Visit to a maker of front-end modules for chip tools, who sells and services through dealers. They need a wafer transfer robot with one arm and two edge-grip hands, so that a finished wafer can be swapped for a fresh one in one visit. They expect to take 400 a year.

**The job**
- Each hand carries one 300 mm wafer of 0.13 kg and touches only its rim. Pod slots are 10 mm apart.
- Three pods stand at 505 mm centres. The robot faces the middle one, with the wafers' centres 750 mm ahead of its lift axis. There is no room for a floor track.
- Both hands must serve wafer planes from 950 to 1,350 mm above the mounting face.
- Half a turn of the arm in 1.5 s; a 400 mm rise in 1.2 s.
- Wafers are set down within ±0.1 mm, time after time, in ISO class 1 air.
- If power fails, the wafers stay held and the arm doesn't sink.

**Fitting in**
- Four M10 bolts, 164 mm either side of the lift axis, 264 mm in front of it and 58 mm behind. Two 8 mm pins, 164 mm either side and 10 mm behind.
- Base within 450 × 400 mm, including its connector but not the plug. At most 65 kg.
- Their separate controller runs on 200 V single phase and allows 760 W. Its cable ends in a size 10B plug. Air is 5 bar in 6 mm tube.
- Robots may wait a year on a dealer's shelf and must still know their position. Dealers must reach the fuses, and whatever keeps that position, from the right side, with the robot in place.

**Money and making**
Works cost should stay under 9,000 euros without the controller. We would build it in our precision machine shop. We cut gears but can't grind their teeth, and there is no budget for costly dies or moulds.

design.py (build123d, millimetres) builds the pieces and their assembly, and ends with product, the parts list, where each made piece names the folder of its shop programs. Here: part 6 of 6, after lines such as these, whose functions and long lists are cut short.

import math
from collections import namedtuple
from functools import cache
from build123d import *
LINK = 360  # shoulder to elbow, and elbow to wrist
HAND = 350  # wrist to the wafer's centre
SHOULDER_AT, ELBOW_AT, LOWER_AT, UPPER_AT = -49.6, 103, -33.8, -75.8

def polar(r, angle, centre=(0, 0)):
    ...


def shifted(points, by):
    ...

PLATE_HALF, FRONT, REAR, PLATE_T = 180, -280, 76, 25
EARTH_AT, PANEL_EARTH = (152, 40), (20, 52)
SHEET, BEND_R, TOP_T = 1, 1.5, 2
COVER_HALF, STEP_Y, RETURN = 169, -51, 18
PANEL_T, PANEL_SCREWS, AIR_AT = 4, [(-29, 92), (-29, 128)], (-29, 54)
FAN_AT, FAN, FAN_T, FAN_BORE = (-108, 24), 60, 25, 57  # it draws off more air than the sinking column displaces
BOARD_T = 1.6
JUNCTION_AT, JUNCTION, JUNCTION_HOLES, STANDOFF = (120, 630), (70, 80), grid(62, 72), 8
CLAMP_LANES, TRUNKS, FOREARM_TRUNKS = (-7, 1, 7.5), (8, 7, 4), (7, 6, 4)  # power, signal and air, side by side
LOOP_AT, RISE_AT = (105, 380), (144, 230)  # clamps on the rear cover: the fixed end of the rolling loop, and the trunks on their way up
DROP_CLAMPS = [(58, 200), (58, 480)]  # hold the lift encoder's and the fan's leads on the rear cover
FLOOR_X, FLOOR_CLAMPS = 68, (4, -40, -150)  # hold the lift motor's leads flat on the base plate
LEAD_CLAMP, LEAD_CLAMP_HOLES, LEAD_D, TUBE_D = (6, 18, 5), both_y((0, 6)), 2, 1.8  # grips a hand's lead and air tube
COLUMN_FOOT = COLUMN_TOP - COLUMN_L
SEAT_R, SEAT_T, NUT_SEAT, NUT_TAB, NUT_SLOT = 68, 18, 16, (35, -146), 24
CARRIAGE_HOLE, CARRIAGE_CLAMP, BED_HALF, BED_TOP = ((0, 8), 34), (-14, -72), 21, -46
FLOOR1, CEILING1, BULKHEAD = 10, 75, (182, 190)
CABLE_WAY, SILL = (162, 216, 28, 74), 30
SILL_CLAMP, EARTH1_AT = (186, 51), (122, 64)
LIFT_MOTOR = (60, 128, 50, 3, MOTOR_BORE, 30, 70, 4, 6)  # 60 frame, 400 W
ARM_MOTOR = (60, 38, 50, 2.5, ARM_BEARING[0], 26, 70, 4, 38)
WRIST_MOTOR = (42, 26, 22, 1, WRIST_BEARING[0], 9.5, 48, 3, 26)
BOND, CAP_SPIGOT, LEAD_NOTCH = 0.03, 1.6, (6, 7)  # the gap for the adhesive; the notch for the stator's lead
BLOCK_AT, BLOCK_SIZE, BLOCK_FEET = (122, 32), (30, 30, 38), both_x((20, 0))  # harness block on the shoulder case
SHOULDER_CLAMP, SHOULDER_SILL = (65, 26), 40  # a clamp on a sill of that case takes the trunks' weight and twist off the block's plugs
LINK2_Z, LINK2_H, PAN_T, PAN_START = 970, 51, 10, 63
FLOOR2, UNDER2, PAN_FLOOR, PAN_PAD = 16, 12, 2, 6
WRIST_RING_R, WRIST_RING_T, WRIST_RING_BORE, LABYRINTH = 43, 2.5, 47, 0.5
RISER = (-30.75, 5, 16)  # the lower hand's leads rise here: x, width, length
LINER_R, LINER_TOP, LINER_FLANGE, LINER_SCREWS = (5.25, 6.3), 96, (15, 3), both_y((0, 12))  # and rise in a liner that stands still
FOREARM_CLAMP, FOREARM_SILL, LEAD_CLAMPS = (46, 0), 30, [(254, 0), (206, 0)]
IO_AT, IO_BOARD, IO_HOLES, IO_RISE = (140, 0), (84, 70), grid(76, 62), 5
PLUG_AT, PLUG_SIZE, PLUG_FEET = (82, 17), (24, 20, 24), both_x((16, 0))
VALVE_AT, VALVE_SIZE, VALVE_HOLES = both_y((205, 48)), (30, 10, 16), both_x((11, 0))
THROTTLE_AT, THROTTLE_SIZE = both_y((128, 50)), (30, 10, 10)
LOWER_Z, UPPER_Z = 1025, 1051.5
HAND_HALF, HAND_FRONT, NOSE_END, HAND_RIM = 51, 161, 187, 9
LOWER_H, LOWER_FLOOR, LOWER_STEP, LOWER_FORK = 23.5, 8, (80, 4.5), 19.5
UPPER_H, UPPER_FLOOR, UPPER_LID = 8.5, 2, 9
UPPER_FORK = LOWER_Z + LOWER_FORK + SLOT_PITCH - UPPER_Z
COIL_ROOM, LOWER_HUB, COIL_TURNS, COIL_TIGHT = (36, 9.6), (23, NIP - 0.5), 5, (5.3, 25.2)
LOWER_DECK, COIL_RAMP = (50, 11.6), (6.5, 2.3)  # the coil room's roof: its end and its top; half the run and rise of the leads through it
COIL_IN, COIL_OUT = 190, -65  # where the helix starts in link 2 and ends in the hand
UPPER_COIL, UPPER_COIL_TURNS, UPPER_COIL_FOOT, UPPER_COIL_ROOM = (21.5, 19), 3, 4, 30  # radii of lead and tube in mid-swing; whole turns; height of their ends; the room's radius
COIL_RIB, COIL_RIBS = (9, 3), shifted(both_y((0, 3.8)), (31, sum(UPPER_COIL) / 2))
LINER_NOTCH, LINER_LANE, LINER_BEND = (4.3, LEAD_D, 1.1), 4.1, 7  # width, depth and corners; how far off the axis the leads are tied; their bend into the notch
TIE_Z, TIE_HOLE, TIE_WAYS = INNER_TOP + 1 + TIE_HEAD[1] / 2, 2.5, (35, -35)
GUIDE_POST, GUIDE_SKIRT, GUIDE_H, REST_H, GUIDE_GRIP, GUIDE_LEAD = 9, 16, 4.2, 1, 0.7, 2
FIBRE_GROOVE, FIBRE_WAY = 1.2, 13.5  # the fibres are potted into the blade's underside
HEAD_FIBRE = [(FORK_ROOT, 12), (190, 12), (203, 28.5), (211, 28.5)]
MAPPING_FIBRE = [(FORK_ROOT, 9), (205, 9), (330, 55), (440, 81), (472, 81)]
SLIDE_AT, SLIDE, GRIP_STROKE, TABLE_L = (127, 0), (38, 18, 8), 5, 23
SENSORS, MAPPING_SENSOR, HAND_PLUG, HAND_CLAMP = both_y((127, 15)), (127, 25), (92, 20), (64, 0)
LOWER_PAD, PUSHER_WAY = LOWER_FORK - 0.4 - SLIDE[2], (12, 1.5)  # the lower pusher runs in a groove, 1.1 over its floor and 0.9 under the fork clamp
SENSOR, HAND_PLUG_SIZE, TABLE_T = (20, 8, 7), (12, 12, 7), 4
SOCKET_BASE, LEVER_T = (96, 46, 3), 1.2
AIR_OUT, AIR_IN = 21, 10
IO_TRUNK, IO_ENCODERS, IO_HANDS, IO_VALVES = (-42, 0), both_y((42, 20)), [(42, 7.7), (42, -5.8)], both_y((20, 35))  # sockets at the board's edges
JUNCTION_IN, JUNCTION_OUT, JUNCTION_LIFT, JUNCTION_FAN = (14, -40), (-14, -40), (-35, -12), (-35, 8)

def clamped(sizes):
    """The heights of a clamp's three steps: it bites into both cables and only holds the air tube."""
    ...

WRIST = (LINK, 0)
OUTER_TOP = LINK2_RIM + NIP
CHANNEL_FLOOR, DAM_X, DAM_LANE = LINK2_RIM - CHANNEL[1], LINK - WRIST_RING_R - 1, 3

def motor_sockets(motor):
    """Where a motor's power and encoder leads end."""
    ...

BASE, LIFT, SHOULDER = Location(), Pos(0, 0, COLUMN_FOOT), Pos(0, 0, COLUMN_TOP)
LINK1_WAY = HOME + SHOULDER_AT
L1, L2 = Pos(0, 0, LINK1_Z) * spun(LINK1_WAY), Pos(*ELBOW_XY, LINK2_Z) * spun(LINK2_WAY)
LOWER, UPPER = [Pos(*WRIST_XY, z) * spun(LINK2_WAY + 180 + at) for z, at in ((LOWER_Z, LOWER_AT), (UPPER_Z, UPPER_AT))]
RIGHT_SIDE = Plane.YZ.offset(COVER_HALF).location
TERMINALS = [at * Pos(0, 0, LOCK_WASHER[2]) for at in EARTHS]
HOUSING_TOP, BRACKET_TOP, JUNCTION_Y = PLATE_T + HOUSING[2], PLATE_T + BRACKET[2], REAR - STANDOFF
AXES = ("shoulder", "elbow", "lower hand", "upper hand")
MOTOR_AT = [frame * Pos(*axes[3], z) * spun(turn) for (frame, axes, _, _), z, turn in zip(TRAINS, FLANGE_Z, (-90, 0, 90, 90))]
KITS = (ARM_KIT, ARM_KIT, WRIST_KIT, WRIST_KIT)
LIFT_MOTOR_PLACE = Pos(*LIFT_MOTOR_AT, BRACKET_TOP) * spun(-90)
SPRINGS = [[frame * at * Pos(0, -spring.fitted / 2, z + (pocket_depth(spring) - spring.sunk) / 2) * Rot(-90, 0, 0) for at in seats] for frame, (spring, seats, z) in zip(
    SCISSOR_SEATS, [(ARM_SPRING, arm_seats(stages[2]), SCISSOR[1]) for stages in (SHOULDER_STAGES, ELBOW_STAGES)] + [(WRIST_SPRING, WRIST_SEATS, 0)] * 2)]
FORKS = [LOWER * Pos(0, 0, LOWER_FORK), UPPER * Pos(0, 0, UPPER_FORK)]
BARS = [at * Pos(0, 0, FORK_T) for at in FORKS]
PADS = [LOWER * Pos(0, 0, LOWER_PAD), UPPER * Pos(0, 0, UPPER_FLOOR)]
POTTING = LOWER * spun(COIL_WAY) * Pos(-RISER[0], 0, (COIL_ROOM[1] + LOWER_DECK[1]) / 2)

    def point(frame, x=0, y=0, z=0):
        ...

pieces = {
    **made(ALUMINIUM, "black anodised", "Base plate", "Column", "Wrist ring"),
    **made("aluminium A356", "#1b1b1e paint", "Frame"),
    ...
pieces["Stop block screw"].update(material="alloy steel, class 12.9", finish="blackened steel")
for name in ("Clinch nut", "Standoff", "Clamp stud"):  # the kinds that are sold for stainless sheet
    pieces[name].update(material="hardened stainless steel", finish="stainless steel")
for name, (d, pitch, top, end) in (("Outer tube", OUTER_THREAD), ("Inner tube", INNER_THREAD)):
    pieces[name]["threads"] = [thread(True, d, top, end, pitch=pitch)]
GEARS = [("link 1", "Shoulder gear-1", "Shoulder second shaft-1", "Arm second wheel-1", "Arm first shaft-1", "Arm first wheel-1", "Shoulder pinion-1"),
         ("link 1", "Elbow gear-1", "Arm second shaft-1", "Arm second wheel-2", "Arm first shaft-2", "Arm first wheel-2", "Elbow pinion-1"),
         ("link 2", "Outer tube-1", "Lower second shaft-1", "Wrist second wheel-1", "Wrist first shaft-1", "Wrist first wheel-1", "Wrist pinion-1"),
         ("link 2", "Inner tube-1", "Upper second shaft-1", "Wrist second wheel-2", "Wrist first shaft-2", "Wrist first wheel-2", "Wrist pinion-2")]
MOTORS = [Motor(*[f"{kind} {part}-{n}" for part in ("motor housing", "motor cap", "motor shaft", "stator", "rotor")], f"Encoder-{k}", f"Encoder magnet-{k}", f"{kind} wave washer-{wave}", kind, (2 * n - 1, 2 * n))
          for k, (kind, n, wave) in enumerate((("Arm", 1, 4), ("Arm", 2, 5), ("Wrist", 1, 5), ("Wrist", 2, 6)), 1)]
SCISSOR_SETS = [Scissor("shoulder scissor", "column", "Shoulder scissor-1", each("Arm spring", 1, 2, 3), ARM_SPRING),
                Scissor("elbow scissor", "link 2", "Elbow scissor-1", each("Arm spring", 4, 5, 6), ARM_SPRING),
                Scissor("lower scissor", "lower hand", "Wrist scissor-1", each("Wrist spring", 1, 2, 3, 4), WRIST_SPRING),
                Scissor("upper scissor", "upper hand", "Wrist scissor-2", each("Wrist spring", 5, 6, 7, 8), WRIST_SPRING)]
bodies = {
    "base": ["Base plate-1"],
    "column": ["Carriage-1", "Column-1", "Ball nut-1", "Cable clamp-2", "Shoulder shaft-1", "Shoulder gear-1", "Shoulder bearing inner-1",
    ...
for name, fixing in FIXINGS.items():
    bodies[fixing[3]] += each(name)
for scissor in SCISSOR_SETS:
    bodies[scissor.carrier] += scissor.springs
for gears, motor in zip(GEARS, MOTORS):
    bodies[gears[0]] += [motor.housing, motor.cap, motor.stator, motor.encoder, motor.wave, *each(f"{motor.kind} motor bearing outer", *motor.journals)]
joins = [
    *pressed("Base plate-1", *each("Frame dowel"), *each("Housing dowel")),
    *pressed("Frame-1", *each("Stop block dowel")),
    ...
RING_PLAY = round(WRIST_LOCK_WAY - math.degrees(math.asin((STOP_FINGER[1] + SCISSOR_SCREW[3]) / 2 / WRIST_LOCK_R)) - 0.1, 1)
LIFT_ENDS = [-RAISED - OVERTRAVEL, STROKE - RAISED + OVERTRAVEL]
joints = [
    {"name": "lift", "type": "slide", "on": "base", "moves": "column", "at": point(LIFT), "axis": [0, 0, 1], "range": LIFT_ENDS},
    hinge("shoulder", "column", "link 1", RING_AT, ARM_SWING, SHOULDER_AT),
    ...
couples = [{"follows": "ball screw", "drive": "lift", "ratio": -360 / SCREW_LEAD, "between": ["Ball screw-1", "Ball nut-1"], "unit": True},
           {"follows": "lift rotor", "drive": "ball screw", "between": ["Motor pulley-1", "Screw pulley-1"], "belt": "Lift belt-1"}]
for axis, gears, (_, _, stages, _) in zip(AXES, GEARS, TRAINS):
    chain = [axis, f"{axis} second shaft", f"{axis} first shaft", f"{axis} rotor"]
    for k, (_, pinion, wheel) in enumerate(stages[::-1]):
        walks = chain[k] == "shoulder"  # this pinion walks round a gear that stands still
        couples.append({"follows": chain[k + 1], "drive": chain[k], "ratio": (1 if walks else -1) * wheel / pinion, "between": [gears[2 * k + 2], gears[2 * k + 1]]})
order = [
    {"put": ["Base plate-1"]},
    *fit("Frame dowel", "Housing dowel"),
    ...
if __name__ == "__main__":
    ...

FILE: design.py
    def cable(d, finish, *runs):
        """A cable through corners that are rounded to four diameters, or to a corner's fourth number. A run is a body, a frame and its corners."""
        corners = [(body, Vector(point(frame, *p[:3])), p[3] if len(p) > 3 else 4 * d) for body, frame, *points in runs for p in points]
        legs = [b[1] - a[1] for a, b in zip(corners, corners[1:])]
        through = [(*corners[0][:2], legs[0])]
        for k, (body, at, radius) in enumerate(corners[1:-1]):
            spare = [leg.length * (0.99 if j in (0, len(legs) - 1) else 0.495) for j, leg in enumerate(legs[k:k + 2], k)]
            back = min(radius * math.tan(math.radians(legs[k].get_angle(legs[k + 1])) / 2), *spare)
            through += [(body, at - legs[k].normalized() * back, legs[k]), (body, at + legs[k + 1].normalized() * back, legs[k + 1])][:2 if back > 0.2 else 1]
        through.append((*corners[-1][:2], legs[-1]))
        return {"d": d, "finish": finish, "through": [[body, [round(v, 2) for v in at], [round(v, 4) for v in leg.normalized()]] for body, at, leg in through]}

    def at_socket(frame, motor, k, *lead):
        """The last corners of a lead that goes into a motor's power (0) or encoder (1) socket."""
        x, y, z = motor_sockets(motor)[k]
        return frame, *[(x + u, y + v, z + w) for u, v, w in lead], (x, y, z)

    def thermistor(body, frame, motor):
        """The pair from a stator's thermistor to its encoder, which sends the temperature on with the position."""
        (_, y0, z0), (_, y1, z1) = motor_sockets(motor)
        x, out = LEAD_NOTCH[0] / 2 - 0.7, motor[0] / 2 + 4.5
        return cable(1.2, SIGNAL, (body, frame, (x, y0, z0 + 1.8), (x, out, z0 + 1.8), (x, out, z1), (x, y1, z1)))

    POWER, SIGNAL, AIR, EARTH = "#d9731a plastic", "black rubber", "#3f7fd0 plastic", "green-yellow plastic"
    LANES, IN_CLAMP, IN_SILL = [dict(zip((POWER, SIGNAL, AIR), row)) for row in (CLAMP_LANES, clamped(TRUNKS), clamped(FOREARM_TRUNKS))]
    INSERT_X, BOARD_Y, IO_Z = COVER_HALF + SOCKET_BASE[2] - 8, JUNCTION_Y - BOARD_T - 3.5, FLOOR2 + IO_RISE + BOARD_T + 3
    BLOCK_IN, BLOCK_OUT = BLOCK_AT[0] - BLOCK_SIZE[0] / 2, BLOCK_AT[0] + BLOCK_SIZE[0] / 2

    def junction(socket):
        x, z = shifted([socket], JUNCTION_AT)[0]
        return x, BOARD_Y, z

    def io(socket):
        return (*shifted([socket], IO_AT)[0], IO_Z)

    def up_the_cover(kind, *start):
        """From the connector up through the riser's clamp."""
        x, y = RISE_AT[0] - LANES[kind], REAR - SHEET - IN_CLAMP[kind] / 2
        return [*start, (x, y, RISE_AT[1] - 40), (x, y, RISE_AT[1] + 60)]

    def down_the_cover(kind):
        """From the junction board down through the two clamps."""
        x, y = DROP_CLAMPS[0][0] - LANES[kind], REAR - SHEET - IN_SILL[kind] / 2
        return x, y, (x, y, DROP_CLAMPS[1][1] + 50)

    def over_the_shoulder(kind):
        """Where a trunk lies in the clamp on the shoulder case."""
        return SHOULDER_CLAMP[1] + LANES[kind], FLOOR1 + SHOULDER_SILL + IN_CLAMP[kind] / 2

    def into_the_block(kind, y):
        """From that clamp to the trunk's plug."""
        return "link 1", L1, *[(x, y, over_the_shoulder(kind)[1]) for x in (BLOCK_IN - 8, BLOCK_IN)]

    def up_the_column(kind, *start):
        """From the rear cover's clamp through the rolling loop, the carriage, the shoulder and the clamp on its case."""
        lane, y0, y1 = LANES[kind], REAR - SHEET - IN_CLAMP[kind] / 2, CARRIAGE_CLAMP[0] + IN_CLAMP[kind] / 2
        x0, y2, z2 = LOOP_AT[0] + lane, *over_the_shoulder(kind)
        return [("base", BASE, *start, (x0, y0, LOOP_AT[1] + 24), (x0, y0, LOOP_AT[1] - 8), (x0, y0, 120, 65)),
                ("column", LIFT, (lane, y1, 120 - COLUMN_FOOT, 65), (lane, y1, CARRIAGE_CLAMP[1] + (7 if kind == AIR else 16)), (lane, CARRIAGE_HOLE[0][1], -SEAT_T - 4), (lane, CARRIAGE_HOLE[0][1], 30)),
                ("link 1", L1, (0, lane, -60), (0, lane, z2), (SHOULDER_CLAMP[0] - 17 - lane / 2, y2, z2), (SHOULDER_CLAMP[0] + 12, y2, z2))]

    def through_the_elbow(kind):
        """From link 1's clamp under the elbow's gears, up its hollow shaft and through link 2's clamp."""
        lane = LANES[kind]
        y, z, high = SILL_CLAMP[1] + lane, SILL + IN_SILL[kind] / 2, FOREARM_SILL + IN_SILL[kind] / 2
        return [("link 1", L1, (SILL_CLAMP[0] - 12, y, z), (225, y, z), (275, y - 8, 16), (315, lane, 16), (LINK, lane, 16), (LINK, lane, 64)),
                ("link 2", L2, (*polar(lane, 270 - ELBOW_AT / 2), -16), (0, -lane, high), (FOREARM_CLAMP[0] + 10, -lane, high))]

    def lane_in_clamp(kind, floor):
        """Where a hand's lead (left) or air tube (right) lies in a lead clamp."""
        return (LEAD_D / 2 + 0.05) * (1 if kind == SIGNAL else -1), floor + TUBE_D / 2

    def round_the_hub(kind, *start):
        """Through link 2's clamp, up the wrist ring's slot, round the lower hand's hub and into its clamp."""
        outward = (LEAD_D + 0.1) * (kind == AIR)
        slot, sweep = -RISER[0] - LEAD_D / 2 + outward, 180 + LOWER_AT + COIL_OUT - COIL_IN + 360 * COIL_TURNS
        r, corners = math.prod(COIL_TIGHT) * 360 / sweep + outward, round(sweep / 45)
        low, high = OUTER_TOP + WRIST_RING_T + 1.2, LOWER_Z - LINK2_Z + COIL_ROOM[1] - 1.2
        helix = [(*polar(r / math.cos(math.radians(sweep / corners / 2)), COIL_IN + sweep * (k + 0.5) / corners, WRIST), low + (high - low) * k / (corners - 1), r) for k in range(corners)]
        (y, z), deck, rise = lane_in_clamp(kind, FLOOR2), lane_in_clamp(kind, LOWER_PAD)[1], CHANNEL_FLOOR + LEAD_D / 2
        return [("link 2", L2, *start, (242, y, z), (266, y, z), (272, DAM_LANE + y, rise), (LINK - slot, DAM_LANE + y, rise), (LINK - slot, DAM_LANE + y, low), *helix[:corners // 2]), ("lower hand", L2, *helix[corners // 2:]),
                ("lower hand", POTTING, *[(-y, s * COIL_RAMP[0], s * COIL_RAMP[1]) for s in (-1, 1)]),
                ("lower hand", LOWER, (47, y, LOWER_DECK[1] + 1.1), (56, y, deck), (HAND_CLAMP[0] + 7, y, deck))]

    def up_the_liner(kind, *start):
        """Through link 2's clamp, down into the pan's duct, up the liner to its tie, out of its notch, clockwise down the coil, between the upper hand's ribs and into its clamp."""
        (y, z), deck, duct = lane_in_clamp(kind, FLOOR2), lane_in_clamp(kind, UPPER_FLOOR)[1], PAN_FLOOR + 1.2
        lane, mouth = UPPER_COIL[kind == AIR], LINER_R[1]
        high, low = LINER_TOP - LINER_NOTCH[1] + LEAD_D / 2, UPPER_Z - LINK2_Z + UPPER_COIL_FOOT

        def lead_in(r):
            """The arc from the notch to a coil of this radius: its own radius, and where it meets the coil."""
            bend = (r ** 2 - mouth ** 2 - y ** 2) / (2 * (r - y))
            return bend, math.degrees(math.atan2(bend - y, -mouth))

        def clockwise(centre, r, first, sweep, z0, z1):
            corners = round(sweep / 45)
            return [(*polar(r / math.cos(math.radians(sweep / corners / 2)), first - sweep * (k + 0.5) / corners, centre), z0 + (z1 - z0) * (k + 0.5) / corners, r) for k in range(corners)]

        mid_swing = lead_in(lane)[1] + 90 + 360 * UPPER_COIL_TURNS
        r = lane * mid_swing / (mid_swing - UPPER_AT)
        bend, first = lead_in(r)
        helix = clockwise(WRIST, r, first, first + 90 + 360 * UPPER_COIL_TURNS - UPPER_AT, high, low)
        return [("link 2", L2, *start, (LEAD_CLAMPS[1][0] - 7, -y, z), (222, -y, z), (222, -y, duct), (LINK, -y, duct), (LINK, -y, 20), (LINK + LINER_LANE, -y, TIE_Z - 15),
                 (LINK + LINER_LANE, -y, high, LINER_BEND), *clockwise((LINK - mouth, bend - y), bend, 270, 270 - first, high, high), *helix[:len(helix) // 2]),
                ("upper hand", L2, *helix[len(helix) // 2:]),
                ("upper hand", UPPER, *[(COIL_RIBS[0][0] + s * COIL_RIB[0] + y / 2, lane, UPPER_FLOOR + LEAD_D / 2) for s in (-1, 1)], (HAND_CLAMP[0] - 8 + y / 2, y, deck), (HAND_CLAMP[0] + 7, y, deck))]

    def fibre(k, sensor, path, side):
        """From a sensor's port along a groove of the blade; a fibre for the far side crosses under the pusher."""
        port = (SENSORS[0][0] + SENSOR[0] / 2, sensor[1] + side, (LOWER_PAD - LOWER_FORK, UPPER_FLOOR - UPPER_FORK)[k] + 3)
        wall, y, z = HAND_FRONT - HAND_RIM - 3, side * path[0][1], FIBRE_GROOVE / 2
        lead = [(141, *port[1:])] if y * sensor[1] > 0 else [(wall, *port[1:]), (wall, y - 8 * side, port[2])]
        return cable(1, SIGNAL, (AXES[2 + k], FORKS[k], port, *lead, (wall, y, z), *[(x, side * v, z, 10) for x, v in path[1:]]))

    PLUG_IN, SLIDE_IN, FLOOR_LANES = HAND_PLUG[0] - HAND_PLUG_SIZE[0] / 2, SLIDE_AT[0] - SLIDE[0] / 2, {kind: (FLOOR_X - lane, PLATE_T + IN_SILL[kind] / 2) for kind, lane in LANES.items()}

    (POWER_X, POWER_Z), (ENCODER_X, ENCODER_Z), ENCODER_DROP, FAN_DROP = FLOOR_LANES[POWER], FLOOR_LANES[SIGNAL], down_the_cover(SIGNAL), down_the_cover(AIR)
    # From the carriage to link 2 each trunk is a bundle of loose, fine-stranded cores in a braided sleeve: twisted, the cores only bend. It is clamped on both sides of each joint.
    cables = [
        cable(TRUNKS[0], POWER, *up_the_column(POWER, *up_the_cover(POWER, (INSERT_X, 22, 88), (130, 22, 88), (130, 22, 145)), (151, 60, 470), (98, 60, 470)), into_the_block(POWER, 24)),
        cable(TRUNKS[1], SIGNAL, ("base", BASE, *up_the_cover(SIGNAL, (INSERT_X, 44, 88), (134, 44, 88), (134, 44, 145)), (143, 71.5, 490), (134, BOARD_Y, 545), junction(JUNCTION_IN))),
        cable(TRUNKS[1], SIGNAL, *up_the_column(SIGNAL, junction(JUNCTION_OUT), (106, BOARD_Y, 545), (106, 71.5, 490)), into_the_block(SIGNAL, 38)),
        cable(TRUNKS[2], AIR, *up_the_column(AIR, *up_the_cover(AIR, (COVER_HALF - AIR_IN, *AIR_AT), (147.8, *AIR_AT), (147.8, -1, AIR_AT[1]), (147.8, -1, 108), (147.8, 60, 108)), (136.5, 72.8, 432), (112.5, 72.8, 432)),
              ("link 1", L1, (102, 58.5, 54), (135, 58.5, 54)), *through_the_elbow(AIR), ("link 2", L2, (85, -46, 38), (140, -48, 38), (165, -48, 27), (VALVE_AT[1][0] - VALVE_SIZE[0] / 2, -48, 27))),
        cable(2.5, EARTH, ("base", TERMINALS[0], (INSERT_X - EARTH_AT[0], 0, 45), (-30, 0, 45), (-30, 0, 2), (-13, 0, 2))),
        cable(2.5, EARTH, ("base", BASE, (INSERT_X, 52, 72), (142, 52, 72), (142, 52, PANEL_EARTH[1])), ("base", TERMINALS[3], (-32, 0, 2), (-13, 0, 2))),
        cable(2.5, EARTH, ("link 1", L1, (BLOCK_AT[0] - 8, BLOCK_AT[1] + BLOCK_SIZE[1] / 2, 47)), ("link 1", TERMINALS[1], (-8, 0, 36.6), (-30, 0, 36.6), (-30, 0, 2), (-13, 0, 2))),
        cable(2.5, EARTH, ("link 2", L2, (74, PLUG_AT[1] - PLUG_SIZE[0] / 2, 20), (74, -2, 20)), ("link 2", TERMINALS[2], (-21, 0, 2), (-13, 0, 2))),
        cable(FOREARM_TRUNKS[0], POWER, ("base", BASE, (INSERT_X, 32, 72), (118, 32, 72), (118, 32, POWER_Z), (POWER_X, 32, POWER_Z), (POWER_X, -222, POWER_Z)),
              ("base", *at_socket(LIFT_MOTOR_PLACE, LIFT_MOTOR, 0, (0, POWER_X - 38, 0)))),
        cable(FOREARM_TRUNKS[1], SIGNAL, ("base", BASE, junction(JUNCTION_LIFT), (ENCODER_DROP[0], BOARD_Y, 618), ENCODER_DROP[2], (*ENCODER_DROP[:2], ENCODER_Z), (ENCODER_X, 22, ENCODER_Z), (ENCODER_X, -182, ENCODER_Z)),
              ("base", *at_socket(LIFT_MOTOR_PLACE, LIFT_MOTOR, 1, (-40, ENCODER_X - 38, 0), (0, ENCODER_X - 38, 0)))),
        cable(FOREARM_TRUNKS[2], SIGNAL, ("base", BASE, junction(JUNCTION_FAN), (FAN_DROP[0], BOARD_Y, 638), FAN_DROP[2], (*FAN_DROP[:2], 34), (-30, 70, 34), (-55, 40, 34), (FAN_AT[0] + FAN / 2, 40, 34))),
        cable(3.5, POWER, ("link 1", L1, (BLOCK_OUT, 22, 64)), ("link 1", *at_socket(MOTOR_AT[0], ARM_MOTOR, 0, (-50.3, 17.5, 0), (0, 17.5, 0)))),
        cable(3, SIGNAL, ("link 1", L1, (BLOCK_OUT, 22, 72), (148, 22, 72)), ("link 1", *at_socket(MOTOR_AT[0], ARM_MOTOR, 1, (-50.3, 26, 0), (0, 26, 0)))),
        cable(3.5, POWER, ("link 1", L1, (BLOCK_OUT, 42, 57), (195, 42, 57)), ("link 1", *at_socket(MOTOR_AT[1], ARM_MOTOR, 0, (0, 28, -28), (0, 28, 0)))),
        cable(3, SIGNAL, ("link 1", L1, (BLOCK_OUT, 42, 63), (175, 42, 63), (203, 32, 63)), ("link 1", *at_socket(MOTOR_AT[1], ARM_MOTOR, 1, (14, 42, 0), (0, 22, 0)))),
        cable(FOREARM_TRUNKS[0], POWER, ("link 1", L1, (BLOCK_OUT, 43, 43), (150, 43, 43)), *through_the_elbow(POWER), ("link 2", L2, (PLUG_AT[0] - PLUG_SIZE[1] / 2, 9, 33.3))),
        cable(FOREARM_TRUNKS[1], SIGNAL, ("link 1", L1, (BLOCK_OUT, 44, 51)), *through_the_elbow(SIGNAL), ("link 2", L2, (88, 0, IO_Z), io(IO_TRUNK))),
        *[cable(3.5, POWER, ("link 2", L2, (PLUG_AT[0] + PLUG_SIZE[1] / 2, PLUG_AT[1] + 5 * s, 36), (105, PLUG_AT[1] + 5 * s, 36)), ("link 2", *at_socket(at, WRIST_MOTOR, 0, (0, 55, 3), (0, 20, 0))))
          for s, at in zip((1, -1), MOTOR_AT[2:])],
        *[cable(3, SIGNAL, ("link 2", L2, io(socket), (192, socket[1], IO_Z)), ("link 2", *at_socket(at, WRIST_MOTOR, 1, (0, 22, 0)))) for socket, at in zip(IO_ENCODERS, MOTOR_AT[2:])],
        *[thermistor(gears[0], at, kit.motor) for gears, at, kit in zip(GEARS, MOTOR_AT, KITS)],
        *[cable(2, SIGNAL, ("link 2", L2, io(socket), (io(socket)[0], 45 * s, IO_Z), (176, 45 * s, 20), (x - VALVE_SIZE[0] / 2, 45 * s, 20))) for socket, (x, _), s in zip(IO_VALVES, VALVE_AT, (1, -1))],
        cable(3, AIR, ("link 2", L2, *[(x, y, z) for (x, y), heights in zip(VALVE_AT, ((32, 45), (45, 32))) for z in heights])),
        *[cable(2, AIR, ("link 2", L2, (valve[0] - VALVE_SIZE[0] / 2, y, 19), (x + THROTTLE_SIZE[0] / 2, y, 19))) for valve, (x, y) in zip(VALVE_AT, THROTTLE_AT)],
        cable(LEAD_D, SIGNAL, *round_the_hub(SIGNAL, io(IO_HANDS[0]), (192, IO_HANDS[0][1], IO_Z), (224, 1.05, IO_Z)), ("lower hand", PADS[0], (76, HAND_PLUG[1], 4), (PLUG_IN, HAND_PLUG[1], 4))),
        cable(LEAD_D, AIR, *round_the_hub(AIR, (212, 43, 29), (212, -1.05, 29), (226, -1.05, 29)), ("lower hand", PADS[0], (96, 0, 3), (SLIDE_IN, 0, 3))),
        cable(LEAD_D, SIGNAL, *up_the_liner(SIGNAL, io(IO_HANDS[1]), (188, IO_HANDS[1][1], IO_Z)), ("upper hand", PADS[1], (76, HAND_PLUG[1], 4), (PLUG_IN, HAND_PLUG[1], 4))),
        cable(LEAD_D, AIR, *up_the_liner(AIR, (194, -43, 19), (194, -28, 19), (187, -14, 18), (187, 1.05, 16.9)), ("upper hand", PADS[1], (96, 0, 3), (SLIDE_IN, 0, 3))),
        *[cable(1.2, SIGNAL, (AXES[2 + k], PADS[k], (HAND_PLUG[0] + HAND_PLUG_SIZE[0] / 2, y0, 4), *[(x, v, 4) for x, v in zip((104, 110) if y > 0 else (103, 103), (y0, y))], (x1 - SENSOR[0] / 2, y, 4)))
          for k in (0, 1) for y0, (x1, y) in zip((18, 15.5, 22), SENSORS + [MAPPING_SENSOR] * k)],
        *[fibre(k, SENSORS[1], HEAD_FIBRE, side) for k in (0, 1) for side in (1, -1)],
        *[fibre(1, MAPPING_SENSOR, MAPPING_FIBRE, side) for side in (1, -1)],
    ]

    def reach(heading, radius, lift, ahead):
        """Joint values with the wrist at this radius; one hand points along the heading and the other waits aside."""
        spread = math.degrees(math.acos(radius / (2 * LINK)))
        lower, upper = [spread - 180 + (0 if ahead == which else 90) for which in ("lower", "upper")]
        values = {"shoulder": heading + spread - LINK1_WAY, "elbow": 180 - 2 * spread - ELBOW_AT, "lower hand": lower - LOWER_AT, "upper hand": upper - UPPER_AT}
        return {"lift": lift, **{name: round(value, 1) for name, value in values.items()}}

    # The lower hand takes a wafer from the pod; the upper takes a finished one from the load lock; the lower sets its own down there.
    POD, LOCK = 270, 180
    cycle = [(reach(POD, 200, -100, "lower"), 0.9), (reach(POD, 620, -100, "lower"), 0.7), ({"lift": -92, "lower grip": GRIP_STROKE}, 0.3), (reach(POD, 200, -92, "lower"), 0.7),
             (reach(LOCK, 200, 250, "upper"), 1), (reach(LOCK, 620, 250, "upper"), 0.7), ({"lift": 258, "upper grip": GRIP_STROKE}, 0.3), (reach(LOCK, 200, 258, "upper"), 0.7),
             (reach(LOCK, 620, 268, "lower"), 0.8), ({"lift": 260, "lower grip": 0}, 0.3)]

    product = {
        "name": "Wafer transfer robot, one arm and two edge-grip hands",
        "yearly": 400,
        "pieces": pieces, "bodies": bodies, "joins": joins, "joints": joints, "couples": couples, "order": order,
        "stops": [{"joint": "lift", "at": LIFT_ENDS[0], "between": ["Carriage-1", "Buffer-1"]}, {"joint": "lift", "at": LIFT_ENDS[1], "between": ["Buffer-3", "Stop block-1"]},
                  *[{"joint": f"{which} grip", "at": at, "between": [f"Slide table-{k}", f"Air slide-{k}"]} for k, which in ((1, "lower"), (2, "upper")) for at in (0, GRIP_STROKE)],
                  *[{"joint": f"{which.lower()} stop ring", "at": s * RING_PLAY, "between": [f"{which} stop ring-1", f"{which} scissor screw-{n}"]}
                    for which in ("Lower", "Upper") for n, s in ((1, 1), (2, -1))],
                  *[{"joint": scissor.body, "at": 0, "between": [scissor.copy, gears[2]]} for scissor, gears in zip(SCISSOR_SETS, GEARS)]],
        "springs": [{"copy": copy, "from": [scissor.carrier, point(at)], "to": [scissor.body, point(at, z=scissor.spring.fitted)]}
                    for scissor, places in zip(SCISSOR_SETS, SPRINGS) for copy, at in zip(scissor.springs, places)],
        "followers": [{"joint": f"{which.lower()} stop ring", "between": [f"{which} stop ring-1", f"{which} stop pin-1"], "pushed": True} for which in ("Lower", "Upper")],
        # With the arm straight and two wafers, the shoulder turns 3.9 kg m2, the elbow 1.0 and a hand 0.065: at their rated torques they are at full speed
        # in 0.3, 0.3 and 0.1 s. The amplifiers limit the peaks to what the teeth and bearings bear. The lift carries 265 N, and its brake holds 820.
        # Toward its ends the controller keeps an arm joint under the speed from which the braking resistors alone stop it within its range: the shoulder slows from 40 degrees out.
        "drives": [{"joint": "lift", "by": ["Lift motor-1", "Lift rotor-1"], "rated": 700, "peak": 2100, "speed": 500, "brake": True},
                   *[{"joint": axis, "by": [motor.stator, motor.rotor], "rated": rated, "peak": peak, "speed": speed}
                     for axis, motor, (rated, peak, speed) in zip(AXES, MOTORS, ((45, 60, 180), (17, 30, 300), (3, 6, 300), (3, 6, 300)))],
                   *[{"joint": f"{which} grip", "by": [f"Air slide-{k}", f"Slide table-{k}"], "rated": 6, "peak": 8, "speed": 50} for k, which in ((1, "lower"), (2, "upper"))]],
        "tools": [{"on": f"Fork-{k + 1}", "at": point(BARS[k], HAND, 0, REST_H), "payload_kg": 0.13} for k in (0, 1)],
        # Supply: the controller's cabinet, through the connector. Its two-channel stop circuit cuts the five drives and the brake's 24 V. As it opens, or when the power fails,
        # relays drop out and short the arm motors' windings through resistors: with 60 N m at first, the shoulder stops from full speed within 37 degrees.
        #   200 V three-phase from the lift's amplifier, 8 A peak. 48 V from four more, peak: shoulder 9 A, elbow 7 A, each hand 7 A. Power cores 0.75 mm2.
        #   24 V 2 A from the controller, fused on the junction board: fan 0.12 A, two valves 0.02 A each, five sensors 0.015 A each, and the 5 V converter.
        #   24 V 0.3 A for the brake, switched and fused in the controller.
        #   5 V 0.5 A for five serial encoders, from a converter on the junction board; a 3.6 V AA lithium cell beside it keeps their turn counts for 21 months without power.
        #   If a count is lost, the axis is run slowly against its stop.
        # Lift motor and brake: lift power cable. Lift encoder and fan: leads from the junction board.
        # Shoulder and elbow motors and encoders: power and signal trunks to the harness block, then a lead with three phases to each stator, and one to each encoder.
        # Hand motors: forearm power trunk, power plug. Their encoders, the valves and the hands' sensors: forearm signal trunk, IO board.
        # Each wafer sensor looks through two heads in its blade at the wafer's back. The pusher's sensor tells open (0), gripped (4) and empty (5) apart.
        # Protective earth: a core of each power trunk, led out to a screw of its own in the base, the socket panel and each link, on a serrated washer on bare metal.
        # Air at 5 bar: fitting, 4 mm tube, two valves, 2 mm tubes to the air slides. Air opens a grip; its spring shuts it, also when the power fails.
        # Each valve exhausts through a throttle with a filter, which holds the pusher to 50 mm/s.
        "cables": cables,
        "show": [{"move": move, "seconds": seconds} for move, seconds in cycle],
        "stands": False, "mounted": ["Base plate-1"],
        "spec": {"grams": 50000, "volts": 200, "watts": 760,
                 "flows": [{"of": "air", "bar": 5, "in": point(RIGHT_SIDE, *AIR_AT, AIR_OUT - 2), "out": point(RIGHT_SIDE, *AIR_AT, -8), "bore": 2.5}]},
    }
